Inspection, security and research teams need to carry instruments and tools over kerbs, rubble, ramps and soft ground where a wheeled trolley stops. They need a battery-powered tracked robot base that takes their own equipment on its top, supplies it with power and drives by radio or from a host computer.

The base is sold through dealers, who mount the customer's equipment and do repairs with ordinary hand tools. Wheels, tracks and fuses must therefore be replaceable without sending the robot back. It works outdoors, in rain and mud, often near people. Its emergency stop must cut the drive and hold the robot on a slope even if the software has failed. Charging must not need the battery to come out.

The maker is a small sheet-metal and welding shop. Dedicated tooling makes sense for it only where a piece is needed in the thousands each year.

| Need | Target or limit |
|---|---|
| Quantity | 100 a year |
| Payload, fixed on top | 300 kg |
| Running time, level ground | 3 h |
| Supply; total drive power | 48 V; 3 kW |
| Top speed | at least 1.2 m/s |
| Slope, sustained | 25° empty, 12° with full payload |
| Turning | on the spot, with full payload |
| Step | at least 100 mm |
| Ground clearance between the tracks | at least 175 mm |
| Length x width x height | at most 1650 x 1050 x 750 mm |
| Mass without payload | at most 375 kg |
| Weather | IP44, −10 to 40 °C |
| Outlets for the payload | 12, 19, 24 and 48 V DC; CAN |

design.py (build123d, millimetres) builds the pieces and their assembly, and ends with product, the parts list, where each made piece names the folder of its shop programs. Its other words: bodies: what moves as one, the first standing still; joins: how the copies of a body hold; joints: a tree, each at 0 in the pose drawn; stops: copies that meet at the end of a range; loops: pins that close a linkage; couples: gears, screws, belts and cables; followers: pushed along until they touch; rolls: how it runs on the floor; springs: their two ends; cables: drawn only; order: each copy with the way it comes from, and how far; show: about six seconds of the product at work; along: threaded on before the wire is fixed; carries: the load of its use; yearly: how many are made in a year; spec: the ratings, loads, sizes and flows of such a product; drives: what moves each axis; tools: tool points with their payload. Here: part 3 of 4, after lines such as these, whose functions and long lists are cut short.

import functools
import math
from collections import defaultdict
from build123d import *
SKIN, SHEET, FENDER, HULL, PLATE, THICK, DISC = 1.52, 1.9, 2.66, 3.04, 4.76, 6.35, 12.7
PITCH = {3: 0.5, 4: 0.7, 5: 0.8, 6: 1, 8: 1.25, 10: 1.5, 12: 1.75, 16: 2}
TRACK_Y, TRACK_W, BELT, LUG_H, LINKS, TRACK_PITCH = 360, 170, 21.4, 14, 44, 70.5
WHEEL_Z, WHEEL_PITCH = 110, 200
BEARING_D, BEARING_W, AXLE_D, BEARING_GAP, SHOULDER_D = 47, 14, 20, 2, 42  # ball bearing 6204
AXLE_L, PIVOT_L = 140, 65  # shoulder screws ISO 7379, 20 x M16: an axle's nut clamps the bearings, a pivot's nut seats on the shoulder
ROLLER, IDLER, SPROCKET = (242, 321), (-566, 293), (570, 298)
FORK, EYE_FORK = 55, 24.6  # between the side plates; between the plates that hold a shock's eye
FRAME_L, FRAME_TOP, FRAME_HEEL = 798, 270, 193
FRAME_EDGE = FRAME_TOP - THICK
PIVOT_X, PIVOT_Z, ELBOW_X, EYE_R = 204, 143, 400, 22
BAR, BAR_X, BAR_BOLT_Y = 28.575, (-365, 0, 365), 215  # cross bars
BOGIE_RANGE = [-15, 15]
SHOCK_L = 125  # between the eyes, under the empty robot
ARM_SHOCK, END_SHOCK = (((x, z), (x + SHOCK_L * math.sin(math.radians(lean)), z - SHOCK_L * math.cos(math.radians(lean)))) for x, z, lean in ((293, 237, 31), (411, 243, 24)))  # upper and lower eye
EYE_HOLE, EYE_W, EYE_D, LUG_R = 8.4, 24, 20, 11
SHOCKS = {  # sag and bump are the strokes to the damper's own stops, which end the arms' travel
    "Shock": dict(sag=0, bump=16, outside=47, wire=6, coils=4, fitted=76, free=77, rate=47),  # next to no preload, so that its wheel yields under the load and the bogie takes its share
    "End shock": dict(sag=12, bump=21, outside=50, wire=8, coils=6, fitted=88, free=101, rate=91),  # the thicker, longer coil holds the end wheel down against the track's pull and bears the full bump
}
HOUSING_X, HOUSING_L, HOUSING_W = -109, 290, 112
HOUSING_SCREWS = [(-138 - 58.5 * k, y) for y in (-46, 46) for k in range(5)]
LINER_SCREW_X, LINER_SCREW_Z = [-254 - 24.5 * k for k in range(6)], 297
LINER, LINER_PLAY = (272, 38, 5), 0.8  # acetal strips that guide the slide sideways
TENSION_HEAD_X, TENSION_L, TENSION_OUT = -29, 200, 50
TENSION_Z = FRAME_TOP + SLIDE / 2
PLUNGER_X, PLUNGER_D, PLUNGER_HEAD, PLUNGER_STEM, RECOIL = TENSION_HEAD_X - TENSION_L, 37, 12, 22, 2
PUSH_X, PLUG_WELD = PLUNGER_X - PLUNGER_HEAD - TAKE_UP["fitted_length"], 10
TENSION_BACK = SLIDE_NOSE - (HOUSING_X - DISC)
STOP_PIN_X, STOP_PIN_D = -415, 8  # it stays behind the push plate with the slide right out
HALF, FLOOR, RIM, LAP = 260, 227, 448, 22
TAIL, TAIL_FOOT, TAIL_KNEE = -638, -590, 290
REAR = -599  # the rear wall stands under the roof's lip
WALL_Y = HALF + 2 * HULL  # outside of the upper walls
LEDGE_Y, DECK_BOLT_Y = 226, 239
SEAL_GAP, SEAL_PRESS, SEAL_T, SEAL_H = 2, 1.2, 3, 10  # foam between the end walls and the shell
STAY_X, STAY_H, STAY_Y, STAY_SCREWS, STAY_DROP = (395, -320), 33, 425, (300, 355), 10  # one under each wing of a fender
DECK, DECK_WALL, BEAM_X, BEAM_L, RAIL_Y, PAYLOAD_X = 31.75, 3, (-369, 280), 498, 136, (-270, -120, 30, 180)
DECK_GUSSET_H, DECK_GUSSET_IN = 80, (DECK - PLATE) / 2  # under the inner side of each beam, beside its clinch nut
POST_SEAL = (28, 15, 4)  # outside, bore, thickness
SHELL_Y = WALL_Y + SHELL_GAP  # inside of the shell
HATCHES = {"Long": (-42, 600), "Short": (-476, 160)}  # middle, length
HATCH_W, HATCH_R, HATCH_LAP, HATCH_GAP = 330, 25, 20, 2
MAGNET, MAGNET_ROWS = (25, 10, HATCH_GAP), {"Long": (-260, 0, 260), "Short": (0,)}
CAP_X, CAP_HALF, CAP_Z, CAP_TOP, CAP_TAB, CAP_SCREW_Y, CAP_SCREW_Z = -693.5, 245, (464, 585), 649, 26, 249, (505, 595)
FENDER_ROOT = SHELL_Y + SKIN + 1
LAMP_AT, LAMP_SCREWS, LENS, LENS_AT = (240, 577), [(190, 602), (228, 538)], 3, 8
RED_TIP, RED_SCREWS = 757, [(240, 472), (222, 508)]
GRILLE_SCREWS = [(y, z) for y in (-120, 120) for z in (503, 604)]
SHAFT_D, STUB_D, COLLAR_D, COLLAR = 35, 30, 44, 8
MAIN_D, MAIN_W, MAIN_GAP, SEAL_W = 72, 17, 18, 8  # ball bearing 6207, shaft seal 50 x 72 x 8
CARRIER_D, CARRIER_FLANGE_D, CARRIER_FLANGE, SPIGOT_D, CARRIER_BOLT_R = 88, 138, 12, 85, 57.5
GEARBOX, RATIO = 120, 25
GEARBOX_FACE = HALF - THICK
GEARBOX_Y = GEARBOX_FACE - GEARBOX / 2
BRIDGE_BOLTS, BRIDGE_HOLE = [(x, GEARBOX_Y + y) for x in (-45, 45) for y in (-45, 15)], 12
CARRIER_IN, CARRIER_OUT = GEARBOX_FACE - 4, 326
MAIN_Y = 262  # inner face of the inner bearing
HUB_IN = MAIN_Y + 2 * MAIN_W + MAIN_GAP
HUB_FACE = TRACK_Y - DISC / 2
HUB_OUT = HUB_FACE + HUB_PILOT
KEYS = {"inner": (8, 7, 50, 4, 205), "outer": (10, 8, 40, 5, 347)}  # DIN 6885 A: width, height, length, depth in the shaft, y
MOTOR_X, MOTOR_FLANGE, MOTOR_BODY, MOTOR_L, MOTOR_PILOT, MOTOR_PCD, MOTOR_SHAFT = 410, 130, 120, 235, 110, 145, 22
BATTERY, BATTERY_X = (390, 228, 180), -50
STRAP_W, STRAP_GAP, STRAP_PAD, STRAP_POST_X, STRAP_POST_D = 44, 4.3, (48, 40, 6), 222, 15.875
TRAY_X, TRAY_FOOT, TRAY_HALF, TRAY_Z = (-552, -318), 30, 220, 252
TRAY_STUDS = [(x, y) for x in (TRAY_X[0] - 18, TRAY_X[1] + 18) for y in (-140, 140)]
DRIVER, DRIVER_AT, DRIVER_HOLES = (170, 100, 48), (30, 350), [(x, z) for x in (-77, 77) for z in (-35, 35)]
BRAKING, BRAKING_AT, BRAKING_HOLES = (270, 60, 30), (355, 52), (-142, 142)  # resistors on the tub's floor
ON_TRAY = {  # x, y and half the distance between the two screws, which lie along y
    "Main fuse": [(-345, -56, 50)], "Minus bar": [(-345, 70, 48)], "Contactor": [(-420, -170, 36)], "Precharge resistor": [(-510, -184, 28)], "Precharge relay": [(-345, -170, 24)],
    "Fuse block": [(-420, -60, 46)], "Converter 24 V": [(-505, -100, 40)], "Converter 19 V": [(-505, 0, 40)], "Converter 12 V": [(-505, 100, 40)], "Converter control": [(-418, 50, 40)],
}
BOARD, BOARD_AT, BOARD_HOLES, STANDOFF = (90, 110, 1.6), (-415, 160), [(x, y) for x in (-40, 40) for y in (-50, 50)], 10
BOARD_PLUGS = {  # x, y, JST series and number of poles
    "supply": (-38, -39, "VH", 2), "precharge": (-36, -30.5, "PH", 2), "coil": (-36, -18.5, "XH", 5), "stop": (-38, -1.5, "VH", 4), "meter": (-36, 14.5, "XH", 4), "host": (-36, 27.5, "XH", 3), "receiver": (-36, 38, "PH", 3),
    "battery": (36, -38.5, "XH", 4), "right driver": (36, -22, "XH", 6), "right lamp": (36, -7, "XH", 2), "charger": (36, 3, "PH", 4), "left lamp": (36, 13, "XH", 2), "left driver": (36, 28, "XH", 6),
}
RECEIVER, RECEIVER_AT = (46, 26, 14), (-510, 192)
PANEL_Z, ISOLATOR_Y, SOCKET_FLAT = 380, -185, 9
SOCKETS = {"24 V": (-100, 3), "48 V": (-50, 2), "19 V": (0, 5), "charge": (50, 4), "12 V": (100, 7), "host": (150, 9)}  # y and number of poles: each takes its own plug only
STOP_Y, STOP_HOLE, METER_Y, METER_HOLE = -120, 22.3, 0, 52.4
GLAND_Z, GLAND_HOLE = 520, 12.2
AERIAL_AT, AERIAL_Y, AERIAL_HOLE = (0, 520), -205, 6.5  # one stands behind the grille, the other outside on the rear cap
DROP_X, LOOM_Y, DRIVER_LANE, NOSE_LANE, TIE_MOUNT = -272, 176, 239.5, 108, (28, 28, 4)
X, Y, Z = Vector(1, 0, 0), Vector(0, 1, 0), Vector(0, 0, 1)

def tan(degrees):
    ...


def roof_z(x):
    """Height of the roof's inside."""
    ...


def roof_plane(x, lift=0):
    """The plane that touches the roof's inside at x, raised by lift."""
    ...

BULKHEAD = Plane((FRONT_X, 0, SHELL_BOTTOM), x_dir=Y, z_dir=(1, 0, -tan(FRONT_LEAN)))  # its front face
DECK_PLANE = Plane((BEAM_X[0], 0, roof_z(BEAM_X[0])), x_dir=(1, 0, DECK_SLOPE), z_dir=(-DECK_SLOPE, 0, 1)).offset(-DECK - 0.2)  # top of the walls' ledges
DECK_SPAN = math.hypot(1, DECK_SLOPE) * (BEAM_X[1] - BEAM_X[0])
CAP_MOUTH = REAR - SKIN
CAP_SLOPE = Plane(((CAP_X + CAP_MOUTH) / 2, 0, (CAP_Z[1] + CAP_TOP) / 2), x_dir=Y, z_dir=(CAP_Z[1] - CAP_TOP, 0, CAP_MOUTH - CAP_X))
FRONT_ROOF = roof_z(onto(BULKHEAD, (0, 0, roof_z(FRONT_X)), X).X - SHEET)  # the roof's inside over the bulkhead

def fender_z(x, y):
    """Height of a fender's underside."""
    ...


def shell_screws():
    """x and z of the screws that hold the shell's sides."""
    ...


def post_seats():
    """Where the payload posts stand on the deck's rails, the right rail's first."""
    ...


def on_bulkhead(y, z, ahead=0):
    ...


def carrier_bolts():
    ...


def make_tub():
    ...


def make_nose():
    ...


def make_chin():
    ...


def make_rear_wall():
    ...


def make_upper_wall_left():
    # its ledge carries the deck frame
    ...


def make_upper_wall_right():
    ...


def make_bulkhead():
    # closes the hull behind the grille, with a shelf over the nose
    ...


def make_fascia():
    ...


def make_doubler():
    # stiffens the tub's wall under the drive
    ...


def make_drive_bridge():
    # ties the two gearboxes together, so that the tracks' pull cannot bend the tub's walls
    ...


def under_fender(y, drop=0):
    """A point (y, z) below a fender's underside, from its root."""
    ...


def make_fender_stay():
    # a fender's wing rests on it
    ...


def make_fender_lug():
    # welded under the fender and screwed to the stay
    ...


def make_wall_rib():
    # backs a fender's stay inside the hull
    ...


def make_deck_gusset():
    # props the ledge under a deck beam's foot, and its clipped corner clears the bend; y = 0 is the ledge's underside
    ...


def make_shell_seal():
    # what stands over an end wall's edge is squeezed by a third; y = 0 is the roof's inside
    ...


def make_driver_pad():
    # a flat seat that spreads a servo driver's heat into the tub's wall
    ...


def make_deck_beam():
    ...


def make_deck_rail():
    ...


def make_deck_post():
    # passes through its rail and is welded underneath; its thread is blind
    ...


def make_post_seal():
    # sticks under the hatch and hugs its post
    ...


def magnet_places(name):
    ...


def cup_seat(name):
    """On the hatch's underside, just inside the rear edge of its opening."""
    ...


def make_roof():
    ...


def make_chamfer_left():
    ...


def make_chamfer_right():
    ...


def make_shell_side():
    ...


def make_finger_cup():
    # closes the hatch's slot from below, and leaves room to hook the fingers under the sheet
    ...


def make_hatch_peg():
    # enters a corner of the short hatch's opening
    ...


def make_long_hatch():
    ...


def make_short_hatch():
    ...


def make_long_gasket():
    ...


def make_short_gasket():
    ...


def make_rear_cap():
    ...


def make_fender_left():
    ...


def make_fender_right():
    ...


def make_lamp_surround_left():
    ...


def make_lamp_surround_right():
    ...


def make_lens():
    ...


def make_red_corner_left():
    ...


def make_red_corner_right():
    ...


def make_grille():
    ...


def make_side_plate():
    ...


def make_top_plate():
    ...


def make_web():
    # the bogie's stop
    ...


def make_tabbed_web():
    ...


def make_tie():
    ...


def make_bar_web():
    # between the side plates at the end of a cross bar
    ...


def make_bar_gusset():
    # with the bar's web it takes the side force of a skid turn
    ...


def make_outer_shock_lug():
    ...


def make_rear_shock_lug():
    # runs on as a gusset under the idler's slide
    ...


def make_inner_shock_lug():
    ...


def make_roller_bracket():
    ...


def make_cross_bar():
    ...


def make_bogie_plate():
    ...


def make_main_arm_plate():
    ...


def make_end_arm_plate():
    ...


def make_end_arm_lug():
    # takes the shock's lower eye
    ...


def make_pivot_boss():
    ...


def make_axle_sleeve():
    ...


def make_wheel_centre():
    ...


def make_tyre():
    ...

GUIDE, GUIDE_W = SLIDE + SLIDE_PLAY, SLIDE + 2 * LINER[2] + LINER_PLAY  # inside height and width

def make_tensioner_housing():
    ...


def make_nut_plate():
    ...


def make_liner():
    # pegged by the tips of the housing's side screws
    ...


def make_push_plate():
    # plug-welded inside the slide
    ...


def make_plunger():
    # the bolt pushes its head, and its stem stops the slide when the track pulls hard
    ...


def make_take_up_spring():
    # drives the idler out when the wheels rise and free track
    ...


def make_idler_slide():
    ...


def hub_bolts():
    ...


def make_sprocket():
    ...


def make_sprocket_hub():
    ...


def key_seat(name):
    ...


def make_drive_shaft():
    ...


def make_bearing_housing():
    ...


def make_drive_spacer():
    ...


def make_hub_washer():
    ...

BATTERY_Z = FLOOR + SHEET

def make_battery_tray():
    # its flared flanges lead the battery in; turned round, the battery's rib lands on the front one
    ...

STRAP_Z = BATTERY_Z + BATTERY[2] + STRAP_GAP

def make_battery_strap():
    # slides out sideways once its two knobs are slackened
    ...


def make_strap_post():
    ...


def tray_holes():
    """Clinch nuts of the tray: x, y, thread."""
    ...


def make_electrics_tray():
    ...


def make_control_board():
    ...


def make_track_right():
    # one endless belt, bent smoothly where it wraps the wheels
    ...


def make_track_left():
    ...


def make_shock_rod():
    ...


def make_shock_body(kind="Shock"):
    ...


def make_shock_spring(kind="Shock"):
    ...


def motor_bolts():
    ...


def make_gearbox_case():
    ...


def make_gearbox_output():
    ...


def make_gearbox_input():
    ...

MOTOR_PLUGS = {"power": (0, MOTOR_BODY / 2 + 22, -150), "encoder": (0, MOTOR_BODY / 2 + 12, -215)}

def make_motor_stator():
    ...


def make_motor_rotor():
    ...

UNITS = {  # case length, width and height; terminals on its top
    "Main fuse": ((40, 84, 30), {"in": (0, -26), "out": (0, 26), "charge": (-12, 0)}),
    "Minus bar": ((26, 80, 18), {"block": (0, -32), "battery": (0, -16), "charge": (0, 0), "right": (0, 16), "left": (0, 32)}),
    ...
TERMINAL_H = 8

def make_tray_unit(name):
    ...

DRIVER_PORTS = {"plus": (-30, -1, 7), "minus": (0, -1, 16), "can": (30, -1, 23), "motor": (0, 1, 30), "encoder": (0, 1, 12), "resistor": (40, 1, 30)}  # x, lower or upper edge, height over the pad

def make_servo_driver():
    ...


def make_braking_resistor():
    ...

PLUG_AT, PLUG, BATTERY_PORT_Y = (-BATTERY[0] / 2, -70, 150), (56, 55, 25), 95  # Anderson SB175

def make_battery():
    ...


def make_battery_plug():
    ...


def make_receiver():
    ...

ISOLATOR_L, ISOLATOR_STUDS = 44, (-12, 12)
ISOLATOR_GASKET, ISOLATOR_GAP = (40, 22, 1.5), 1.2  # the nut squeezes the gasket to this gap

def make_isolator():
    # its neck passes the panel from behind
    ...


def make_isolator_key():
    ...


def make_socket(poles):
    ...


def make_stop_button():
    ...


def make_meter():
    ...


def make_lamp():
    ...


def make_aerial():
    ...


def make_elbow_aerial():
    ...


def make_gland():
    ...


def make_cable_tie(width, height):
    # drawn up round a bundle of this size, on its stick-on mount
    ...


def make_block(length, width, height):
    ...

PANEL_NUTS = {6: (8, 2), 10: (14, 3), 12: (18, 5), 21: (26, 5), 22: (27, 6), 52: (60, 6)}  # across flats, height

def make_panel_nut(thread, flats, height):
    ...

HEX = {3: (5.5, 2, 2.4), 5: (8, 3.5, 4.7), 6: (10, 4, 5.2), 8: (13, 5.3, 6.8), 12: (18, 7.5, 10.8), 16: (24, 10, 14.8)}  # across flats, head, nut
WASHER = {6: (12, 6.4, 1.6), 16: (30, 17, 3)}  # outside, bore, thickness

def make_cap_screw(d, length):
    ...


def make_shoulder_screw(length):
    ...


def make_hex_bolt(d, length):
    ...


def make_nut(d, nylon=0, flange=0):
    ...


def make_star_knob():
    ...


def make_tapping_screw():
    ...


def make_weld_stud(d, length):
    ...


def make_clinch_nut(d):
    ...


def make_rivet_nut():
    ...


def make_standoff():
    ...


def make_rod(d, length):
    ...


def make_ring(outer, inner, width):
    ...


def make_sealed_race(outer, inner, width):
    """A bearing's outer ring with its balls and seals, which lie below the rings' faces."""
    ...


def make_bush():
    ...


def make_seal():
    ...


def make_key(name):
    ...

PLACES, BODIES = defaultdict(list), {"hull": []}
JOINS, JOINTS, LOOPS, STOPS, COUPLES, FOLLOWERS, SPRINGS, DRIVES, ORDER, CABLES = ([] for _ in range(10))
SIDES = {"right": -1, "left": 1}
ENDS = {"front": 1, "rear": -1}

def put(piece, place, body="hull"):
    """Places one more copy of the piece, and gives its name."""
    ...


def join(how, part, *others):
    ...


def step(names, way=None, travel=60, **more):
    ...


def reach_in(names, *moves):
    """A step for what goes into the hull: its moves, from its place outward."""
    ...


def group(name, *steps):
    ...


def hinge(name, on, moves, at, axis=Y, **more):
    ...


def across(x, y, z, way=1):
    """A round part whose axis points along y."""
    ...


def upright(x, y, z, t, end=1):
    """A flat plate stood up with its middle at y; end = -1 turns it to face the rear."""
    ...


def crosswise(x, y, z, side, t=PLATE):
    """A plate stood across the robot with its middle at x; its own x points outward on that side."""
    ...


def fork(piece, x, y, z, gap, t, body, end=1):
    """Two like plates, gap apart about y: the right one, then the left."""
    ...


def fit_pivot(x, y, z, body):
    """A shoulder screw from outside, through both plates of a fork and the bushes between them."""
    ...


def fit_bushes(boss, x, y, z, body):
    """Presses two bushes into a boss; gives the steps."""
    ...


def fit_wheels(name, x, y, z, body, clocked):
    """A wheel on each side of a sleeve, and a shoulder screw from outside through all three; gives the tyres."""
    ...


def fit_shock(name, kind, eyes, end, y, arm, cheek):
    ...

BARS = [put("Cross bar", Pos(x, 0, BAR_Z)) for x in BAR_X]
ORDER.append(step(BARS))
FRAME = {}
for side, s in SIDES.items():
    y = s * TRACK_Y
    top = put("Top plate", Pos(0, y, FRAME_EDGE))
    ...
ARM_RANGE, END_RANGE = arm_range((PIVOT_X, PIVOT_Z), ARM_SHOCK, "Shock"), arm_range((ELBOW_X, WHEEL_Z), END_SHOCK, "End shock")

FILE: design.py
for side, s in SIDES.items():
    y, frame, wheels = s * TRACK_Y, FRAME[side], []
    bogie = side + " bogie"
    plates = fork("Bogie plate", 0, y, PIVOT_Z, EYE_FORK, THICK, bogie)
    boss, sleeves = put("Pivot boss", across(0, y, PIVOT_Z), bogie), [put("Axle sleeve", across(end * WHEEL_PITCH / 2, y, WHEEL_Z), bogie) for end in (1, -1)]
    for plate in plates:
        join("weld", plate, boss, *sleeves)
    ORDER.append(step(group(bogie, step(plates), step([boss, *sleeves], Y, 90), *fit_bushes(boss, 0, y, PIVOT_Z, bogie)), -Z, 90))
    fit_pivot(0, y, PIVOT_Z, "hull")
    hinge(bogie, "hull", bogie, (0, y, PIVOT_Z), -Y, range=BOGIE_RANGE)
    STOPS += [{"joint": bogie, "at": at, "between": [plates[0], web]} for at, web in zip(BOGIE_RANGE, frame["webs"])]
    wheels += [(3, WHEEL_PITCH / 2, bogie), (4, -WHEEL_PITCH / 2, bogie)]
    for which, end in ENDS.items():
        arm, tip, pivot, elbow = f"{side} {which} main arm", f"{side} {which} end arm", end * PIVOT_X, end * ELBOW_X
        plates = fork("Main arm plate", pivot, y, PIVOT_Z, EYE_FORK, THICK, arm, end)
        bosses = [put("Pivot boss", across(pivot, y, PIVOT_Z), arm), put("Pivot boss", across(elbow, y, WHEEL_Z), arm)]
        sleeve = put("Axle sleeve", across(end * 1.5 * WHEEL_PITCH, y, WHEEL_Z), arm)
        for plate in plates:
            join("weld", plate, *bosses, sleeve)
        bushes = fit_bushes(bosses[0], pivot, y, PIVOT_Z, arm) + fit_bushes(bosses[1], elbow, y, WHEEL_Z, arm)
        inner = fit_shock(f"{side} {which} inner shock", "Shock", ARM_SHOCK, end, y, arm, THICK)
        outer = fit_shock(f"{side} {which} outer shock", "End shock", END_SHOCK, end, y, tip, PLATE)
        for rod, body, spring, down, bolts in (inner, outer):
            ORDER += [step([rod, body, spring], down, 100), *bolts[:2]]
        ORDER.append(step(group(arm, step(plates), step([*bosses, sleeve], Y, 90), *bushes), -Z, 90))
        fit_pivot(pivot, y, PIVOT_Z, "hull")
        ORDER += inner[4][2:]
        cheeks, lugs = fork("End arm plate", elbow, y, WHEEL_Z, FORK, PLATE, tip, end), fork("End arm lug", elbow, y, WHEEL_Z, EYE_FORK, PLATE, tip, end)
        sleeve = put("Axle sleeve", across(end * 2.5 * WHEEL_PITCH, y, WHEEL_Z), tip)
        join("weld", sleeve, *lugs, *cheeks)
        ORDER.append(step(group(tip, step(sleeve), step(lugs[0], -Y), step(lugs[1], Y), step(cheeks[0], -Y), step(cheeks[1], Y)), -Z, 90))
        fit_pivot(elbow, y, WHEEL_Z, tip)
        ORDER += outer[4][2:]
        hinge(arm, "hull", arm, (pivot, y, PIVOT_Z), Y * -end, range=ARM_RANGE)
        hinge(tip, arm, tip, (elbow, y, WHEEL_Z), Y * -end, range=END_RANGE)
        STOPS.append({"joint": arm, "at": ARM_RANGE[1], "between": list(inner[:2])})
        wheels += [(round(3.5 - end * 1.5), end * 1.5 * WHEEL_PITCH, arm), (round(3.5 - end * 2.5), end * 2.5 * WHEEL_PITCH, tip)]
    for number, x, body in sorted(wheels):
        frame["tyres"] += fit_wheels(f"{side} wheel {number}", x, y, WHEEL_Z, body, 25 * number)
    frame["tyres"] += fit_wheels(side + " roller", ROLLER[0], y, ROLLER[1], "hull", 10)

# ---- tensioners, greased; the bolt is run in until the plunger's stem meets the push plate, and backed off a turn
for side, s in SIDES.items():
    y, frame, slider, pusher, adjuster = s * TRACK_Y, FRAME[side], side + " take-up", side + " tensioner", side + " tension screw"
    rearward = lambda x: Plane((x, y, TENSION_Z), x_dir=Y, z_dir=-X)
    pin = put("Stop pin", Pos(STOP_PIN_X, y, FRAME_EDGE))
    join("press", frame["top"], pin)
    slide, sleeve, push = put("Idler slide", Pos(0, y, FRAME_TOP), slider), put("Axle sleeve", across(IDLER[0], y, IDLER[1]), slider), put("Push plate", rearward(PUSH_X), slider)
    join("weld", slide, sleeve, push)
    plunger, spring = put("Plunger", rearward(PLUNGER_X), pusher), put("Take-up spring", rearward(PLUNGER_X - PLUNGER_HEAD), pusher)
    housing, plate = put("Tensioner housing", Pos(0, y, FRAME_TOP)), put("Nut plate", rearward(HOUSING_X))
    join("weld", housing, plate)
    screw, nut = put("Tension bolt", Plane((TENSION_HEAD_X, y, TENSION_Z), x_dir=Y, z_dir=X), adjuster), put("Nut M12", Plane((HOUSING_X, y, TENSION_Z), x_dir=Y, z_dir=X))
    liners = fork("Liner", 0, y, FRAME_TOP, GUIDE_W - 2 * LINER[2], LINER[2], "hull")
    pegs = [step([put("Screw M5x8", across(x, y + k * (GUIDE_W / 2 + PLATE), LINER_SCREW_Z, k)) for x in LINER_SCREW_X], Y * k, 15) for k in (-1, 1)]
    ORDER += [step(pin, Z, 25), step(group(slider, step(slide), step(sleeve, Y, 90), step(push, X, 190), step(spring, X, 180), step(plunger, X, 180)), Z)]
    ORDER += [step(group(side + " tensioner housing", step(housing), step(plate, X, 20), step(liners, -Z), *pegs), Z)]
    ORDER += [step([put("Screw M6x20", Pos(x, y + v, FRAME_TOP + PLATE)) for x, v in HOUSING_SCREWS], Z, 30), step(nut, X, 20), step(screw, X, 140)]
    turns = [travel / PITCH[12] * 360 for travel in (PLUNGER_X - HOUSING_X - HEX[12][2] - 1, TENSION_OUT)]  # backed right off, the bolt leaves its nut
    JOINTS.append({"name": adjuster, "type": "screw", "on": "hull", "moves": adjuster, "at": [HOUSING_X, y, TENSION_Z], "axis": list(-X), "pitch": PITCH[12], "range": turns, "comes_out": True})
    JOINTS.append({"name": pusher, "type": "slide", "on": "hull", "moves": pusher, "at": [PLUNGER_X, y, TENSION_Z], "axis": list(-X), "range": [TENSION_BACK, TENSION_OUT]})  # a new track sets it at 0
    JOINTS.append({"name": slider, "type": "slide", "on": pusher, "moves": slider, "at": [PUSH_X, y, TENSION_Z], "axis": list(-X), "range": [-RECOIL, TENSION_OUT], "holds_by": "load"})  # the track holds it against the spring
    STOPS += [{"joint": joint, "at": at, "between": pair} for joint, at, pair in ((pusher, TENSION_BACK, [slide, plate]), (pusher, TENSION_OUT, [slide, pin]), (slider, -RECOIL, [push, plunger]), (slider, TENSION_OUT, [slide, pin]))]
    FOLLOWERS.append({"joint": pusher, "between": [plunger, screw], "toward": -1})
    SPRINGS.append({"copy": spring, "from": [pusher, [PLUNGER_X - PLUNGER_HEAD, y, TENSION_Z]], "to": [slider, [PUSH_X, y, TENSION_Z]]})
    frame["tyres"] += fit_wheels(side + " idler", IDLER[0], y, IDLER[1], slider, 40)

# ---- hull: MIG welded, with capacitor-discharge studs, and bolted down on the cross bars
TUB, CHIN, NOSE, REAR_WALL, FRONT_WALL, FASCIA = (put(piece, Pos()) for piece in ("Tub", "Chin", "Nose", "Rear wall", "Bulkhead", "Fascia"))
WALLS = [put(f"Upper wall {side}", Pos()) for side in SIDES]
DOUBLERS = [put("Doubler", across(SPROCKET[0], s * GEARBOX_FACE, SPROCKET[1], s)) for s in SIDES.values()]
BATTERY_TRAY = put("Battery tray", Pos(BATTERY_X, 0, FLOOR))
DRIVER_SEATS = {side: Plane((DRIVER_AT[0], s * (HALF - THICK), DRIVER_AT[1]), x_dir=X * s, z_dir=Y * -s) for side, s in SIDES.items()}
BRAKING_SEATS = {side: Pos(BRAKING_AT[0], s * BRAKING_AT[1], FLOOR) for side, s in SIDES.items()}
FLOOR_STUDS = [put("Weld stud M6x12", Pos(x, y, FLOOR)) for x, y in TRAY_STUDS] + [put("Weld stud M6x12", seat * Pos(x, 0)) for seat in BRAKING_SEATS.values() for x in BRAKING_HOLES]
STRAP_POSTS = [put("Strap post", Pos(BATTERY_X + end * STRAP_POST_X, 0, FLOOR)) for end in ENDS.values()]

PADS = [put("Driver pad", seat.offset(-THICK)) for seat in DRIVER_SEATS.values()]
FENDER_SEAT = lambda x, s: crosswise(x, 0, fender_z(x + THICK / 2, FENDER_ROOT), s, THICK)
STAYS = [[put("Fender stay", FENDER_SEAT(x, s)) for x in STAY_X] for s in SIDES.values()]
RIBS = [[put("Wall rib", crosswise(x, 0, 0, s)) for x in STAY_X] for s in SIDES.values()]
DECK_GUSSETS = [[put("Deck gusset", DECK_PLANE.location * crosswise(x, 0, -HULL, s).location) for x in (DECK_GUSSET_IN, DECK_SPAN - DECK_GUSSET_IN)] for s in SIDES.values()]
for wall, stays, ribs, gussets in zip(WALLS, STAYS, RIBS, DECK_GUSSETS):
    join("weld", wall, *stays, *ribs, *gussets)
join("weld", NOSE, CHIN)
join("weld", TUB, CHIN, NOSE, REAR_WALL, FRONT_WALL, BATTERY_TRAY, *WALLS, *DOUBLERS, *PADS, *RIBS[0], *RIBS[1], *FLOOR_STUDS, *STRAP_POSTS)
join("weld", FRONT_WALL, NOSE, FASCIA, *WALLS)
join("weld", REAR_WALL, *WALLS)
ORDER.append(step(group("hull", step(TUB), step([DOUBLERS[0], PADS[0], *RIBS[0]], Y), step([DOUBLERS[1], PADS[1], *RIBS[1]], -Y), step([BATTERY_TRAY, *FLOOR_STUDS, *STRAP_POSTS], Z), step(CHIN, X), step(NOSE, X), step(REAR_WALL, -X, 100),
                        step(FRONT_WALL, Z), step(FASCIA, Z), step(WALLS[0], -Y), step(WALLS[1], Y), step(DECK_GUSSETS[0], Y), step(DECK_GUSSETS[1], -Y), step(STAYS[0], -Y), step(STAYS[1], Y)), Z, 200))
DECK_FEET = [DECK_PLANE.location * Pos(x, s * DECK_BOLT_Y) for s in SIDES.values() for x in (0, DECK_SPAN)]
for wall, s, feet in zip(WALLS, SIDES.values(), (DECK_FEET[:2], DECK_FEET[2:])):
    nuts = [put("Clinch nut M6", foot * Pos(0, 0, -HULL) * Rot(180, 0, 0)) for foot in feet]
    join("press", wall, *nuts)
    inserts = [put("Rivet nut M6", across(x, s * WALL_Y, z, s)) for x, z in shell_screws()]
    join("crimp", wall, *inserts)  # each is collapsed behind the wall by its setting tool
    ORDER += [reach_in(nuts, -DECK_PLANE.z_dir * 10, Y * -s * 40, Z * 80), step(inserts, Y * s, 25)]
ORDER.append(step([put("Bolt M12x25", Pos(x, s * BAR_BOLT_Y, FLOOR)) for x in BAR_X for s in (-1, 1)], Z, 40))  # in thread sealant, which also locks them

# ---- track drives; the housings' flanges are bedded in liquid gasket
MOTORS = {}
for side, s in SIDES.items():
    drive, rotor, frame = side + " track", side + " rotor", FRAME[side]
    axis = across(SPROCKET[0], 0, SPROCKET[1], s)
    seat = MOTORS[side] = Plane((MOTOR_X, s * GEARBOX_Y, SPROCKET[1]), x_dir=Y, z_dir=X)
    gearbox = [put("Gearbox case", axis), put("Gearbox output", axis, drive), put("Gearbox input", seat, rotor)]
    motor = [put("Motor stator", seat), put("Motor rotor", seat, rotor)]
    screws = [put("Screw M8x30", seat.location * Pos(*p, -12) * Rot(180, 0, 0)) for p in motor_bolts()]
    ORDER.append(reach_in(group(side + " gearmotor", step(gearbox), step(motor, -X, 70), step(screws, -X, 40)), Y * -s * 60, Z * 450))
    housing, spacer, seal = put("Bearing housing", axis), put("Drive spacer", axis.offset(MAIN_Y + MAIN_W), drive), put("Shaft seal", axis.offset(CARRIER_OUT - 1).location * Rot(180, 0, 0))
    bearings = [[put("Drive bearing outer", axis.offset(at)), put("Drive bearing inner", axis.offset(at), drive)] for at in (MAIN_Y, HUB_IN - MAIN_W)]
    shaft, keys = put("Drive shaft", axis, drive), [put(f"Key {name}", axis.location * key_seat(name).location, drive) for name in KEYS]
    join("press", housing, bearings[0][0], bearings[1][0], seal)
    join("press", shaft, bearings[0][1], bearings[1][1], *keys)
    ORDER.append(step(group(side + " cartridge", step(housing), step(bearings[0], Y * -s), step(spacer, Y * s), step(bearings[1], Y * s), step(shaft, Y * -s, 130), step(seal, Y * s), step(keys, X, 20)), Y * s, 120))
    ORDER.append(step([put("Bolt M8x35", axis.location * Pos(*p, HALF + HULL + CARRIER_FLANGE)) for p in carrier_bolts()], Y * s, 45))
    hub, sprocket = put("Sprocket hub", axis, drive), put("Sprocket", axis.offset(HUB_FACE), drive)
    washers = [put("Washer M6", axis.location * Pos(*p, HUB_FACE + DISC), drive) for p in hub_bolts()]
    screws = [put("Screw M6x25", axis.location * Pos(*p, HUB_FACE + DISC + WASHER[6][2]), drive) for p in hub_bolts()]
    ORDER.append(step(group(side + " sprocket", step(hub), step(sprocket, Y * s, 25), step(washers, Y * s, 15), step(screws, Y * s, 35)), Y * s, 70))
    ORDER += [step(put("Hub washer", axis.offset(HUB_OUT), drive), Y * s, 20), step(put("Bolt M12x25", axis.offset(HUB_OUT + THICK), drive), Y * s, 35)]
    track = frame["track"] = put(f"Track {side}", upright(0, s * TRACK_Y, 0, 0))
    ORDER.append(step(track, in_place="wound"))  # endless: it is levered on with the idler drawn back and the outer wheels off
    hinge(drive, "hull", drive, axis.offset(TRACK_Y).origin)
    hinge(rotor, "hull", rotor, seat.origin, X)
    COUPLES.append({"follows": rotor, "drive": drive, "ratio": RATIO * s, "between": [gearbox[2], gearbox[1]], "unit": True})
    COUPLES += [{"follows": wheel, "drive": drive, "between": [tyre, sprocket], "belt": track} for wheel, tyre in frame["tyres"]]
    DRIVES.append({"joint": drive, "by": motor, "rated": 112, "peak": 280, "speed": 720, "brake": True})  # 4.8 N m x 25 x 0.94; 1.4 m/s at 3000 rpm
BRIDGE_SEAT = Pos(SPROCKET[0], 0, SPROCKET[1] + GEARBOX / 2)
ORDER.append(step(put("Drive bridge", BRIDGE_SEAT), Z, 320))
ORDER.append(step([put("Screw M10x20", BRIDGE_SEAT * Pos(x, s * y, PLATE)) for x, y in BRIDGE_BOLTS for s in SIDES.values()], Z, 30))


def through_panel(piece, nut, plane, t, *moves):
    """A part that goes into a panel hole from the front, with its nut behind; moves lead the nut on out of the hull."""
    way = plane.z_dir
    return [step(put(piece, plane), way, 60), reach_in(put(nut, plane.offset(-t).location * Rot(180, 0, 0)), -way * 55, *moves)]


# ---- electrics
for side, seat in DRIVER_SEATS.items():
    ORDER += [reach_in(put("Servo driver", seat), seat.z_dir * 50, Z * 400), reach_in([put("Screw M5x10", seat.location * Pos(*p, 5)) for p in DRIVER_HOLES], seat.z_dir * 70, Z * 400)]
ORDER.append(step([put("Braking resistor", seat) for seat in BRAKING_SEATS.values()], Z, 450))  # on heat paste
ORDER.append(step([put("Flange nut M6", seat * Pos(x, 0, 3)) for seat in BRAKING_SEATS.values() for x in BRAKING_HOLES], Z, 20))
TRAY = put("Electrics tray", Pos())
units = [put(piece, Pos(x, y, TRAY_Z)) for piece, places in ON_TRAY.items() for x, y, _ in places]
standoffs = [put("Standoff", Pos(x, y, TRAY_Z)) for x, y, d in tray_holes() if d == 3]
receiver = put("Receiver", Pos(*RECEIVER_AT, TRAY_Z))
nuts = [put(f"Clinch nut M{d}", Plane((x, y, TRAY_Z - HULL), z_dir=-Z)) for x, y, d in tray_holes()]
join("press", TRAY, *nuts)
join("glue", TRAY, receiver)  # foam tape
ORDER.append(step(group("electrics", step(TRAY), step(nuts, -Z, 10), step([*units, *standoffs, receiver], Z), step([put("Screw M4x10", Pos(x, y, TRAY_Z + 3)) for x, y, d in tray_holes() if d == 4], Z, 20),
                        step(put("Control board", Pos(*BOARD_AT, TRAY_Z + STANDOFF)), Z, 20), step([put("Screw M3x6", Pos(x, y, TRAY_Z + STANDOFF + BOARD[2])) for x, y, d in tray_holes() if d == 3], Z, 15)), Z, 450))
ORDER.append(step([put("Flange nut M6", Pos(x, y, FLOOR + HULL)) for x, y in TRAY_STUDS], Z, 20))
PANEL = lambda y: Plane((TAIL - HULL, y, PANEL_Z), x_dir=Y, z_dir=-X)
ISOLATOR = PANEL(ISOLATOR_Y).offset(-HULL - ISOLATOR_GAP)
isolator = group("isolator", step(put("Isolator", ISOLATOR)), step(put("Isolator gasket", ISOLATOR), -X, 30))
ORDER += [reach_in(isolator, X * 70, Z * 350), step(put("Panel nut M22", PANEL(ISOLATOR_Y)), -X, 30), step(put("Isolator key", ISOLATOR), -X, 30)]
for y, poles in SOCKETS.values():
    ORDER += through_panel(f"Panel socket {poles} poles", "Panel nut M21", PANEL(y), HULL)
for y in (AERIAL_Y, STOP_Y, METER_Y):
    ORDER += through_panel("Cable gland", "Panel nut M12", Plane((REAR + HULL, y, GLAND_Z), x_dir=Y, z_dir=X), HULL)
ties = [put("Cable tie wide", Pos(x, s * DRIVER_LANE, FLOOR)) for s in SIDES.values() for x in (-200, -70)]
ties += [put(piece, Pos(x, y, FLOOR)) for x in (-150, 100) for piece, y in (("Cable tie", -LOOM_Y), ("Cable tie wide", LOOM_Y - 2))]
ties += [put("Cable tie", Pos(x, y, FLOOR)) for x in (300, 580) for y in (-NOSE_LANE, 0, NOSE_LANE)]
join("glue", TUB, *ties)
ORDER += [reach_in(ties[:2], Z * 20, Y * 50, Z * 450), reach_in(ties[2:4], Z * 20, -Y * 50, Z * 450), step(ties[4:8], Z, 450), reach_in(ties[8:], Z * 40, -X * 100, Z * 450)]
BATTERY_SEAT = Pos(BATTERY_X, 0, BATTERY_Z)
ORDER.append(step([put("Battery", BATTERY_SEAT), put("Battery plug", BATTERY_SEAT * Pos(PLUG_AT))], Z, 450))
STRAP = put("Battery strap", Pos(BATTERY_X, 0, STRAP_Z))
pads = [put("Strap pad", Pos(BATTERY_X + end * (BATTERY[0] - STRAP_PAD[0] - 20) / 2, 0, STRAP_Z - STRAP_PAD[2])) for end in ENDS.values()]
join("glue", STRAP, *pads)
ORDER.append(step(group("strap", step(STRAP), step(pads, -Z, 20)), Z, 450))
ORDER.append(step([put("Star knob", Pos(BATTERY_X + end * STRAP_POST_X, 0, STRAP_Z + PLATE)) for end in ENDS.values()], Z, 30))

# ---- deck frame
deck = DECK_PLANE.location
BEAMS = [put("Deck beam", deck * Pos(x, 0, DECK / 2)) for x in (0, DECK_SPAN)]
RAILS = [put("Deck rail", deck * Pos(DECK_SPAN / 2, s * RAIL_Y, DECK / 2)) for s in (-1, 1)]
POSTS = [put("Deck post", seat) for seat in post_seats()]
for k, post in enumerate(POSTS):
    join("weld", RAILS[k // len(PAYLOAD_X)], post)
for rail in RAILS:
    join("weld", rail, *BEAMS)
ORDER.append(step(group("deck", step(BEAMS), step(RAILS, DECK_PLANE.z_dir), step(POSTS, DECK_PLANE.z_dir, 50)), Z))
ORDER.append(step([put("Screw M6x12", foot * Pos(0, 0, DECK_WALL)) for foot in DECK_FEET], DECK_PLANE.z_dir, 60))

# ---- lamps, grille and rear cap
ORDER += through_panel("Elbow aerial", "Panel nut M6", on_bulkhead(*AERIAL_AT), SHEET, Z * 200)
for side, s in SIDES.items():
    ORDER += through_panel("LED lamp", "Panel nut M10", on_bulkhead(s * LAMP_AT[0], LAMP_AT[1]), SHEET, Y * -s * 50, Z * 150)
    surround, lens = put(f"Lamp surround {side}", Pos()), put("Lens", BULKHEAD.offset(LENS_AT).location * (Pos() if s > 0 else Pos(0, 0, LENS) * Rot(0, 180, 0)))
    join("glue", surround, lens)
    ORDER += [step(put(f"Red corner {side}", Pos()), X, 100), step(group(side + " lamp", step(surround), step(lens, -BULKHEAD.z_dir, 20)), X, 100)]
ORDER.append(step(put("Grille", Pos()), X, 100))
for s in SIDES.values():
    screws = [put("Tapping screw", on_bulkhead(s * y, z, -SHEET).location * Rot(180, 0, 0)) for y, z in LAMP_SCREWS + RED_SCREWS + GRILLE_SCREWS if y > 0]
    ORDER.append(reach_in(screws, -BULKHEAD.z_dir * 45, Y * -s * 40, Z * 200))
CAP = put("Rear cap", Pos())  # bedded in sealant
nuts = {s: [put("Clinch nut M5", Plane((CAP_MOUTH, s * CAP_SCREW_Y, z), z_dir=-X)) for z in CAP_SCREW_Z] for s in SIDES.values()}
join("press", CAP, *nuts[-1], *nuts[1])
SLOPE = lambda y: Plane(CAP_SLOPE.from_local_coords((y, 0, SKIN)), x_dir=Y, z_dir=CAP_SLOPE.z_dir)
ORDER.append(step(group("rear cap", step(CAP), *(reach_in(nuts[s], -X * 5, Y * -s * 40, X * 30) for s in nuts), *through_panel("Stop button", "Panel nut M22", SLOPE(STOP_Y), SKIN), *through_panel("Battery meter", "Panel nut M52", SLOPE(METER_Y), SKIN),
                        *through_panel("Aerial", "Panel nut M6", SLOPE(AERIAL_Y), SKIN)), -X))
ORDER += [reach_in([put("Screw M5x8", Plane((REAR + HULL, s * CAP_SCREW_Y, z), z_dir=X)) for z in CAP_SCREW_Z], X * 35, Y * -s * 50, Z * 200) for s in SIDES.values()]

# ---- shell, fenders and hatches; the shell laps the walls like a lid, and it and the fenders are screwed on from outside
SEAL_SEATS = {FRONT_WALL: on_bulkhead(0, FRONT_ROOF, -SHEET - SEAL_T), REAR_WALL: Plane((REAR + HULL, 0, roof_z(REAR)), x_dir=Y, z_dir=X)}
for wall, seat in SEAL_SEATS.items():
    seal = put("Shell seal", seat)
    join("glue", wall, seal)
    ORDER.append(step(seal, Z, 40))
ROOF = put("Roof", Pos())
CHAMFERS = [put(f"Chamfer {side}", Pos()) for side in SIDES]
FLANKS = [put("Shell side", upright(0, s * (SHELL_Y + SKIN / 2), 0, SKIN)) for s in SIDES.values()]
for chamfer_strip, flank in zip(CHAMFERS, FLANKS):
    join("weld", chamfer_strip, ROOF, flank)  # TIG stitches, with seam sealer between them, dressed flush
ORDER.append(step(group("shell", step(ROOF), step(CHAMFERS[0], -Y), step(CHAMFERS[1], Y), step(FLANKS[0], -Y), step(FLANKS[1], Y)), Z, 260))
for side, s in SIDES.items():
    ORDER.append(step([put("Screw M6x12", across(x, s * (SHELL_Y + SKIN), z, s)) for x, z in shell_screws()], Y * s, 25))
    fender, lug_x = put(f"Fender {side}", Pos()), [x - end * THICK for x, end in zip(STAY_X, ENDS.values())]
    lugs = [put("Fender lug", FENDER_SEAT(x, s)) for x in lug_x]
    join("weld", fender, *lugs)  # while they are screwed to the stays of a jig
    ORDER.append(step(group(side + " fender", step(fender), step(lugs, -Z, 30)), Y * s, 220))
    for x, end in zip(lug_x, ENDS.values()):
        heads = [FENDER_SEAT(x, s).from_local_coords((*under_fender(y, STAY_DROP), THICK / 2)) + X * end * 1.5 * THICK for y in STAY_SCREWS]
        ORDER.append(step([put("Screw M6x12", Plane(head, z_dir=X * end)) for head in heads], X * end, 25))
middle, length = HATCHES["Short"]
FITTINGS = {"Long": [put("Post seal", roof_plane(seat.position.X, SKIN + HATCH_GAP).location * Pos(0, seat.position.Y, -POST_SEAL[2])) for seat in post_seats()],
            "Short": [put("Hatch peg", roof_plane(middle + k * (length / 2 - HATCH_R), SKIN + HATCH_GAP).location * Pos(0, k * (HATCH_W / 2 - HATCH_R))) for k in (-1, 1)]}
for name in HATCHES:
    lid, seal, cup = put(name + " hatch", Pos()), put(name + " gasket", Pos()), put("Finger cup", cup_seat(name))
    magnets = [put("Magnet", roof_plane(x, SKIN).location * Pos(0, y)) for x, y in magnet_places(name)]
    join("glue", lid, seal, cup, *magnets, *FITTINGS[name])
    join("magnet", ROOF, *magnets)  # 20 N each; less the foam's push, the long hatch lifts with about 60 N at its cup and the short one with 15
    ORDER.append(step(group(name.lower() + " hatch", step(lid), step(seal, -Z, 20), step([cup, *magnets, *FITTINGS[name]], -Z, 30)), Z, 40))


# ================================================================ cables; an end is a point and the way in which the cable leaves it
def cable(d, colour, start, end, *corners):
    """A cable by its corners, which are rounded to over three diameters."""
    points = [start[0], *map(Vector, corners), end[0]]
    points = [p for p, before in zip(points, [None] + points) if before is None or (p - before).length > 1]
    way = [(start[0], start[1])]
    for a, b, c in zip(points, points[1:], points[2:]):
        u, v = (b - a).normalized(), (c - b).normalized()
        if u.get_angle(v) > 1:
            back = 3.3 * d * tan(u.get_angle(v) / 2)
            way += [(b - u * back, u), (b + v * back, v)]
    CABLES.append({"d": d, "finish": colour + " rubber", "through": [["hull", [round(c, 2) for c in p], [round(c, 4) for c in u]] for p, u in [*way, (end[0], -end[1])]]})


def over(end, z):
    return end[0].X, end[0].Y, z


def jumper(d, colour, start, end, z, *corners):
    """Up from its start, along at one height, and down or straight into its end."""
    cable(d, colour, start, end, over(start, z), *[(*p, z) for p in corners], over(end, z))


def floor_run(d, colour, start, end, z, lane, *corners, above=()):
    """Up from its start, across to its lane, down in front of the tray, and forward on the floor."""
    low = FLOOR + TIE_MOUNT[2] + d / 2 + 0.3
    cable(d, colour, start, end, over(start, z), *[(*p, z) for p in above], (DROP_X, lane, z), (DROP_X, lane, low), *[(*p, low)[:3] for p in corners])


def terminal(piece, name):
    (_, _, height), places = UNITS["Converter" if piece.startswith("Converter") else piece]
    return Vector(ON_TRAY[piece][0][:2]) + Vector(*places[name], TRAY_Z + height + TERMINAL_H), Z


def board_plug(name):
    return Vector(BOARD_AT) + Vector(*BOARD_PLUGS[name][:2], TRAY_Z + STANDOFF + BOARD[2]), Z


def driver_port(side, name):
    x, edge, z = DRIVER_PORTS[name]
    return DRIVER_SEATS[side].from_local_coords((x, edge * (DRIVER[1] / 2 + TERMINAL_H), z)), Z * edge


def behind(plane, depth, x=0):
    return plane.from_local_coords((x, 0, -depth)), -plane.z_dir


HEAVY, POWER, PAIR, BUS, SIGNAL, COAX, MOTOR_CABLE = 11, 8, 6, 5.5, 4.5, 3, 14  # 35 mm2, 16 mm2, 2 x 2.5 mm2, shielded 6 x 0.34 and 4 x 0.34 mm2, RG316, 4 x 6 + 2 x 0.75 mm2
poles = [((BATTERY_SEAT * Pos(PLUG_AT)).position + Vector(20 - PLUG[0], y), -X) for y in (-12, 12)]
studs = [behind(ISOLATOR, ISOLATOR_L + TERMINAL_H, x) for x in ISOLATOR_STUDS]
socket = lambda name, x=0: behind(PANEL(SOCKETS[name][0]), 22, x)
jumper(HEAVY, "red", poles[0], terminal("Main fuse", "in"), poles[0][0].Z)
jumper(HEAVY, "black", poles[1], terminal("Minus bar", "battery"), poles[1][0].Z, (-310, poles[1][0].Y))
jumper(HEAVY, "red", terminal("Main fuse", "out"), studs[1], PANEL_Z, (-540, studs[1][0].Y))
jumper(HEAVY, "red", terminal("Contactor", "in"), studs[0], PANEL_Z, (-530, studs[0][0].Y))
jumper(COAX, "red", terminal("Precharge resistor", "b"), terminal("Contactor", "charge in"), 340)
jumper(COAX, "red", terminal("Precharge resistor", "a"), terminal("Precharge relay", "in"), 305, (-470, -208), (-375, -208))
jumper(COAX, "red", terminal("Precharge relay", "out"), terminal("Contactor", "charge out"), 332)
jumper(POWER, "red", terminal("Contactor", "block"), terminal("Fuse block", "plus"), 346)
jumper(POWER, "black", terminal("Minus bar", "block"), terminal("Fuse block", "minus"), 320)
for rail, z in (("24 V", 320), ("19 V", 320), ("12 V", 320), ("control", 332)):
    jumper(PAIR, "black", terminal("Fuse block", rail), terminal("Converter " + rail, "in"), z)
for rail in ("24 V", "19 V", "12 V"):
    jumper(PAIR, "black", terminal("Converter " + rail, "out"), socket(rail), PANEL_Z)
jumper(PAIR, "black", terminal("Fuse block", "48 V"), socket("48 V"), PANEL_Z, (-560, SOCKETS["48 V"][0]))
for d, colour, start, end, z in ((SIGNAL, "red", terminal("Main fuse", "charge"), socket("charge", -6), 345), (SIGNAL, "black", terminal("Minus bar", "charge"), socket("charge"), 345), (COAX, "grey", board_plug("charger"), socket("charge", 6), 345)):
    cable(d, colour, start, end, over(start, z), (-500, end[0].Y, z), (-560, end[0].Y, PANEL_Z))
jumper(SIGNAL, "grey", board_plug("host"), socket("host"), PANEL_Z, (-560, SOCKETS["host"][0]))
jumper(SIGNAL, "black", terminal("Converter control", "out"), board_plug("supply"), 310)
jumper(SIGNAL, "black", board_plug("coil"), terminal("Contactor", "coil"), 400, (-420, 100))
jumper(COAX, "black", board_plug("precharge"), terminal("Precharge relay", "coil"), 412, (-432, 100))
port = (BATTERY_SEAT * Pos(PLUG_AT[0] - TERMINAL_H, BATTERY_PORT_Y, PLUG_AT[2])).position, -X
jumper(SIGNAL, "grey", board_plug("battery"), port, port[0].Z, (-300, BATTERY_PORT_Y))
rear_coax, front_coax, servo_lead = ((Vector(*RECEIVER_AT, TRAY_Z + RECEIVER[2]) + Vector(x, y), Z) for x, y in ((-16, -6), (-16, 6), (16, 0)))
for start, end in ((board_plug("stop"), behind(SLOPE(STOP_Y), 47)), (board_plug("meter"), behind(SLOPE(METER_Y), 32))):
    knee = end[0] + end[1] * 12
    cable(SIGNAL, "grey", start, end, over(start, GLAND_Z), (-550, knee.Y, GLAND_Z), (-642, knee.Y, GLAND_Z), knee)
aerial = behind(SLOPE(AERIAL_Y), 12)
knee = aerial[0] + aerial[1] * 12
cable(SIGNAL, "black", rear_coax, aerial, over(rear_coax, 480), (-526, AERIAL_Y, 480), (-560, AERIAL_Y, GLAND_Z), (-642, AERIAL_Y, GLAND_Z), knee)
jumper(COAX, "black", servo_lead, board_plug("receiver"), 290)
aerial = behind(on_bulkhead(*AERIAL_AT), 12)
knee = aerial[0] + aerial[1] * 22
floor_run(COAX, "black", front_coax, aerial, 300, LOOM_Y - 10, (190, LOOM_Y - 10), (190, 0), (knee.X, 0), knee, above=[(-480, 210), (-330, 210)])
for (side, s), levels in zip(SIDES.items(), ((350, 425, 290, 390), (360, 310, 290, 290))):
    plus, minus, can = (driver_port(side, name) for name in ("plus", "minus", "can"))
    for z, (d, colour, start, end) in zip(levels, ((POWER, "red", terminal("Contactor", side), plus), (POWER, "black", terminal("Minus bar", side), minus), (BUS, "grey", board_plug(side + " driver"), can))):
        floor_run(d, colour, start, end, z, end[0].Y, (end[0].X, end[0].Y), above=[(-310, start[0].Y)] if end is can else [(-320, end[0].Y)] if end is plus else [])
    for d, name, plug, z in ((MOTOR_CABLE, "motor", "power", 462), (PAIR, "encoder", "encoder", 435)):
        jumper(d, "orange" if name == "motor" else "green", driver_port(side, name), (MOTORS[side].from_local_coords(MOTOR_PLUGS[plug]), Z), z, *([] if name == "motor" else [(150, s * 248)]))
    jumper(POWER, "white", driver_port(side, "resistor"), ((BRAKING_SEATS[side] * Pos(20 - BRAKING[0] / 2, 0, BRAKING[2] + TERMINAL_H)).position, Z), 440, (110, s * 170), (210, s * 140))
    lamp = behind(on_bulkhead(s * LAMP_AT[0], LAMP_AT[1]), 20)
    knee = lamp[0] + lamp[1] * 20
    floor_run(SIGNAL, "black", board_plug(side + " lamp"), lamp, levels[3], s * LOOM_Y, (205, s * LOOM_Y), (205, s * NOSE_LANE), (knee.X, s * NOSE_LANE), (knee.X, s * NOSE_LANE, 420), (knee.X, knee.Y, 520), knee)


def copies(name, piece):
    return [place * piece for place in PLACES[name]]


if __name__ == "__main__":
    assembly = Compound(children=[
        *copies("Tub", make_tub()),  # Tub

        *copies("Chin", make_chin()),  # Chin
        *copies("Nose", make_nose()),  # Nose
        *copies("Rear wall", make_rear_wall()),  # Rear wall
        *copies("Upper wall right", make_upper_wall_right()),  # Upper wall right
        *copies("Upper wall left", make_upper_wall_left()),  # Upper wall left
        *copies("Bulkhead", make_bulkhead()),  # Bulkhead
        *copies("Fascia", make_fascia()),  # Fascia
        *copies("Doubler", make_doubler()),  # Doubler
        *copies("Drive bridge", make_drive_bridge()),  # Drive bridge
        *copies("Driver pad", make_driver_pad()),  # Driver pad
        *copies("Fender stay", make_fender_stay()),  # Fender stay
        *copies("Fender lug", make_fender_lug()),  # Fender lug
        *copies("Wall rib", make_wall_rib()),  # Wall rib
        *copies("Deck gusset", make_deck_gusset()),  # Deck gusset
        *copies("Shell seal", make_shell_seal()),  # Shell seal
        *copies("Battery tray", make_battery_tray()),  # Battery tray
        *copies("Battery strap", make_battery_strap()),  # Battery strap
        *copies("Strap post", make_strap_post()),  # Strap post
        *copies("Deck beam", make_deck_beam()),  # Deck beam
        *copies("Deck rail", make_deck_rail()),  # Deck rail
        *copies("Deck post", make_deck_post()),  # Deck post
        *copies("Post seal", make_post_seal()),  # Post seal
        *copies("Electrics tray", make_electrics_tray()),  # Electrics tray
        *copies("Control board", make_control_board()),  # Control board
        *copies("Roof", make_roof()),  # Roof
        *copies("Chamfer right", make_chamfer_right()),  # Chamfer right
        *copies("Chamfer left", make_chamfer_left()),  # Chamfer left
        *copies("Shell side", make_shell_side()),  # Shell side
        *copies("Fender right", make_fender_right()),  # Fender right
        *copies("Fender left", make_fender_left()),  # Fender left
        *copies("Long hatch", make_long_hatch()),  # Long hatch
        *copies("Short hatch", make_short_hatch()),  # Short hatch
        *copies("Long gasket", make_long_gasket()),  # Long gasket
        *copies("Short gasket", make_short_gasket()),  # Short gasket
        *copies("Finger cup", make_finger_cup()),  # Finger cup
        *copies("Hatch peg", make_hatch_peg()),  # Hatch peg
        *copies("Rear cap", make_rear_cap()),  # Rear cap
        *copies("Grille", make_grille()),  # Grille
        *copies("Lamp surround right", make_lamp_surround_right()),  # Lamp surround right
        *copies("Lamp surround left", make_lamp_surround_left()),  # Lamp surround left
        *copies("Lens", make_lens()),  # Lens
        *copies("Red corner right", make_red_corner_right()),  # Red corner right
        *copies("Red corner left", make_red_corner_left()),  # Red corner left
        *copies("Cross bar", make_cross_bar()),  # Cross bar
        *copies("Side plate", make_side_plate()),  # Side plate
        *copies("Top plate", make_top_plate()),  # Top plate
        *copies("Web", make_web()),  # Web
        *copies("Tabbed web", make_tabbed_web()),  # Tabbed web
        *copies("Tie", make_tie()),  # Tie
        *copies("Bar web", make_bar_web()),  # Bar web
        *copies("Bar gusset", make_bar_gusset()),  # Bar gusset
        *copies("Inner shock lug", make_inner_shock_lug()),  # Inner shock lug
        *copies("Outer shock lug", make_outer_shock_lug()),  # Outer shock lug
        *copies("Rear shock lug", make_rear_shock_lug()),  # Rear shock lug
        *copies("Roller bracket", make_roller_bracket()),  # Roller bracket
        *copies("Bogie plate", make_bogie_plate()),  # Bogie plate
        *copies("Main arm plate", make_main_arm_plate()),  # Main arm plate
        *copies("End arm plate", make_end_arm_plate()),  # End arm plate
        *copies("End arm lug", make_end_arm_lug()),  # End arm lug
        *copies("Pivot boss", make_pivot_boss()),  # Pivot boss
        *copies("Axle sleeve", make_axle_sleeve()),  # Axle sleeve
        *copies("Wheel centre", make_wheel_centre()),  # Wheel centre
        *copies("Tyre", make_tyre()),  # Tyre
        *copies("Tensioner housing", make_tensioner_housing()),  # Tensioner housing
        *copies("Nut plate", make_nut_plate()),  # Nut plate
        *copies("Idler slide", make_idler_slide()),  # Idler slide
        *copies("Push plate", make_push_plate()),  # Push plate
        *copies("Liner", make_liner()),  # Liner
        *copies("Plunger", make_plunger()),  # Plunger
        *copies("Take-up spring", make_take_up_spring()),  # Take-up spring
        *copies("Sprocket", make_sprocket()),  # Sprocket
        *copies("Sprocket hub", make_sprocket_hub()),  # Sprocket hub
        *copies("Drive shaft", make_drive_shaft()),  # Drive shaft
        *copies("Bearing housing", make_bearing_housing()),  # Bearing housing
        *copies("Drive spacer", make_drive_spacer()),  # Drive spacer
        *copies("Hub washer", make_hub_washer()),  # Hub washer
        *copies("Track right", make_track_right()),  # Track right
        *copies("Track left", make_track_left()),  # Track left
        *copies("Shock rod", make_shock_rod()),  # Shock rod
        *copies("Shock body", make_shock_body()),  # Shock body
        *copies("Shock spring", make_shock_spring()),  # Shock spring
        *copies("End shock rod", make_shock_rod()),  # End shock rod
        *copies("End shock body", make_shock_body("End shock")),  # End shock body
        *copies("End shock spring", make_shock_spring("End shock")),  # End shock spring
        *copies("Gearbox case", make_gearbox_case()),  # Gearbox case
        *copies("Gearbox output", make_gearbox_output()),  # Gearbox output
        *copies("Gearbox input", make_gearbox_input()),  # Gearbox input
        *copies("Motor stator", make_motor_stator()),  # Motor stator
        *copies("Motor rotor", make_motor_rotor()),  # Motor rotor
        *copies("Servo driver", make_servo_driver()),  # Servo driver
        *copies("Braking resistor", make_braking_resistor()),  # Braking resistor
        *copies("Battery", make_battery()),  # Battery
        *copies("Battery plug", make_battery_plug()),  # Battery plug
        *copies("Receiver", make_receiver()),  # Receiver
        *copies("Isolator", make_isolator()),  # Isolator
        *copies("Isolator key", make_isolator_key()),  # Isolator key
        *copies("Isolator gasket", make_ring(*ISOLATOR_GASKET)),  # Isolator gasket
        *copies("Stop button", make_stop_button()),  # Stop button
        *copies("Aerial", make_aerial()),  # Aerial
        *copies("Elbow aerial", make_elbow_aerial()),  # Elbow aerial
        *copies("Standoff", make_standoff()),  # Standoff
        *copies("Tapping screw", make_tapping_screw()),  # Tapping screw
        *copies("Main fuse", make_tray_unit("Main fuse")),  # Main fuse
        *copies("Minus bar", make_tray_unit("Minus bar")),  # Minus bar
        *copies("Contactor", make_tray_unit("Contactor")),  # Contactor
        *copies("Precharge resistor", make_tray_unit("Precharge resistor")),  # Precharge resistor
        *copies("Precharge relay", make_tray_unit("Precharge relay")),  # Precharge relay
        *copies("Fuse block", make_tray_unit("Fuse block")),  # Fuse block
        *copies("Converter 24 V", make_tray_unit("Converter 24 V")),  # Converter 24 V
        *copies("Converter 19 V", make_tray_unit("Converter 19 V")),  # Converter 19 V
        *copies("Converter 12 V", make_tray_unit("Converter 12 V")),  # Converter 12 V
        *copies("Converter control", make_tray_unit("Converter control")),  # Converter control
        *copies("Panel socket 2 poles", make_socket(2)),  # Panel socket 2 poles
        *copies("Panel socket 3 poles", make_socket(3)),  # Panel socket 3 poles
        *copies("Panel socket 4 poles", make_socket(4)),  # Panel socket 4 poles
        *copies("Panel socket 5 poles", make_socket(5)),  # Panel socket 5 poles
        *copies("Panel socket 7 poles", make_socket(7)),  # Panel socket 7 poles
        *copies("Panel socket 9 poles", make_socket(9)),  # Panel socket 9 poles
        *copies("Battery meter", make_meter()),  # Battery meter
        *copies("LED lamp", make_lamp()),  # LED lamp
        *copies("Wheel bearing outer", make_sealed_race(BEARING_D, 28.8, BEARING_W)),  # Wheel bearing outer
        *copies("Wheel bearing inner", make_ring(28.6, AXLE_D, BEARING_W)),  # Wheel bearing inner
        *copies("Wheel spacer", make_ring(28, AXLE_D + 0.1, BEARING_GAP)),  # Wheel spacer
        *copies("Drive bearing outer", make_ring(MAIN_D, 47.2, MAIN_W)),  # Drive bearing outer
        *copies("Drive bearing inner", make_ring(47, SHAFT_D, MAIN_W)),  # Drive bearing inner
        *copies("Pivot bush", make_bush()),  # Pivot bush
        *copies("Shaft seal", make_seal()),  # Shaft seal
        *copies("Key inner", make_key("inner")),  # Key inner
        *copies("Key outer", make_key("outer")),  # Key outer
        *copies("Stop pin", make_rod(STOP_PIN_D, 12)),  # Stop pin
        *copies("Magnet", make_block(*MAGNET)),  # Magnet
        *copies("Strap pad", make_block(*STRAP_PAD)),  # Strap pad
        *copies("Cable gland", make_gland()),  # Cable gland
        *copies("Cable tie", make_cable_tie(5.5, 5.2)),  # Cable tie
        *copies("Cable tie wide", make_cable_tie(23.5, 8.8)),  # Cable tie wide
        *copies("Axle screw", make_shoulder_screw(AXLE_L)),  # Axle screw
        *copies("Pivot screw", make_shoulder_screw(PIVOT_L)),  # Pivot screw
        *copies("Nut M16", make_nut(16)),  # Nut M16
        *copies("Washer M16", make_ring(*WASHER[16])),  # Washer M16
        *copies("Washer M6", make_ring(*WASHER[6])),  # Washer M6
        *copies("Tension bolt", make_hex_bolt(12, TENSION_L)),  # Tension bolt
        *copies("Nut M12", make_nut(12)),  # Nut M12
        *copies("Lock nut M8", make_nut(8, nylon=2.4)),  # Lock nut M8
        *copies("Flange nut M6", make_nut(6, flange=14.2)),  # Flange nut M6
        *copies("Star knob", make_star_knob()),  # Star knob
        *copies("Clinch nut M3", make_clinch_nut(3)),  # Clinch nut M3
        *copies("Clinch nut M4", make_clinch_nut(4)),  # Clinch nut M4
        *copies("Clinch nut M5", make_clinch_nut(5)),  # Clinch nut M5
        *copies("Clinch nut M6", make_clinch_nut(6)),  # Clinch nut M6
        *copies("Rivet nut M6", make_rivet_nut()),  # Rivet nut M6
        *copies("Screw M3x6", make_cap_screw(3, 6)),  # Screw M3x6
        *copies("Screw M4x10", make_cap_screw(4, 10)),  # Screw M4x10
        *copies("Screw M5x8", make_cap_screw(5, 8)),  # Screw M5x8
        *copies("Screw M5x10", make_cap_screw(5, 10)),  # Screw M5x10
        *copies("Screw M6x12", make_cap_screw(6, 12)),  # Screw M6x12
        *copies("Screw M6x20", make_cap_screw(6, 20)),  # Screw M6x20
        *copies("Screw M6x25", make_cap_screw(6, 25)),  # Screw M6x25
        *copies("Screw M8x30", make_cap_screw(8, 30)),  # Screw M8x30
        *copies("Screw M8x50", make_cap_screw(8, 50)),  # Screw M8x50
        *copies("Screw M10x20", make_cap_screw(10, 20)),  # Screw M10x20
        *copies("Bolt M8x35", make_hex_bolt(8, 35)),  # Bolt M8x35
        *copies("Bolt M12x25", make_hex_bolt(12, 25)),  # Bolt M12x25
        *copies("Weld stud M6x12", make_weld_stud(6, 12)),  # Weld stud M6x12
        *copies("Panel nut M6", make_panel_nut(6, *PANEL_NUTS[6])),  # Panel nut M6
        *copies("Panel nut M10", make_panel_nut(10, *PANEL_NUTS[10])),  # Panel nut M10
        *copies("Panel nut M12", make_panel_nut(12, *PANEL_NUTS[12])),  # Panel nut M12
        *copies("Panel nut M21", make_panel_nut(21, *PANEL_NUTS[21])),  # Panel nut M21
        *copies("Panel nut M22", make_panel_nut(22, *PANEL_NUTS[22])),  # Panel nut M22
        *copies("Panel nut M52", make_panel_nut(52, *PANEL_NUTS[52])),  # Panel nut M52
    ])


def made(names, material, finish, **more):
    return {name: {"folder": name.lower().replace(" ", "_").replace("-", "_"), "material": material, "finish": finish, **more} for name in names}


def bought(name, material, finish, grams, *threads):
    return {"bought": name, "material": material, "finish": finish, "grams": grams, **({"threads": list(threads)} if threads else {})}


def thread(male, d, start, end, pitch=None):
    return {"male": male, "d": d, "pitch": pitch or PITCH[d], "from": list(start), "to": list(end)}


def neck(d, pitch, length):
    return thread(True, d, (0, 0, 0), (0, 0, -length), pitch)


def pose(sprockets, front=0, bogie=0, rear=0):
    arms = {f"{side} {which} {arm} arm": share * angle for side in SIDES for which, share in zip(ENDS, (front, rear)) for arm, angle in (("main", 2), ("end", 10))}
    return {**{side + " track": sprockets for side in SIDES}, **{side + " bogie": bogie for side in SIDES}, **arms}


STEEL, DARK, GREY, WHITE, BLACK = "mild steel S235", "#3a3d40 paint", "#8f9398 paint", "#eef1f5 paint", "#1c1d1f paint"
COIL_OVERS = {kind: f"coil-over shock absorber {SHOCK_L + size['sag']} x {size['sag'] + size['bump']} with bump stop, eyes 8 x {EYE_W}, Cr-Si spring {size['rate']} N/mm, free length {size['free']}" for kind, size in SHOCKS.items()}
REDUCER = f"right-angle bevel planetary gearbox, size 120, {RATIO}:1, hollow shaft 30, 300 N m"
SERVO = "brushless servo motor 48 V 1500 W 3000 rpm 4.8 N m, flange 130, with 2500-line encoder and 10 N m spring brake 24 V"
PACK = "LiFePO4 battery 48 V 40 Ah with protection BMS for 120 A and 240 A for 10 s, thermistor, RS-485 and SB175 plug"
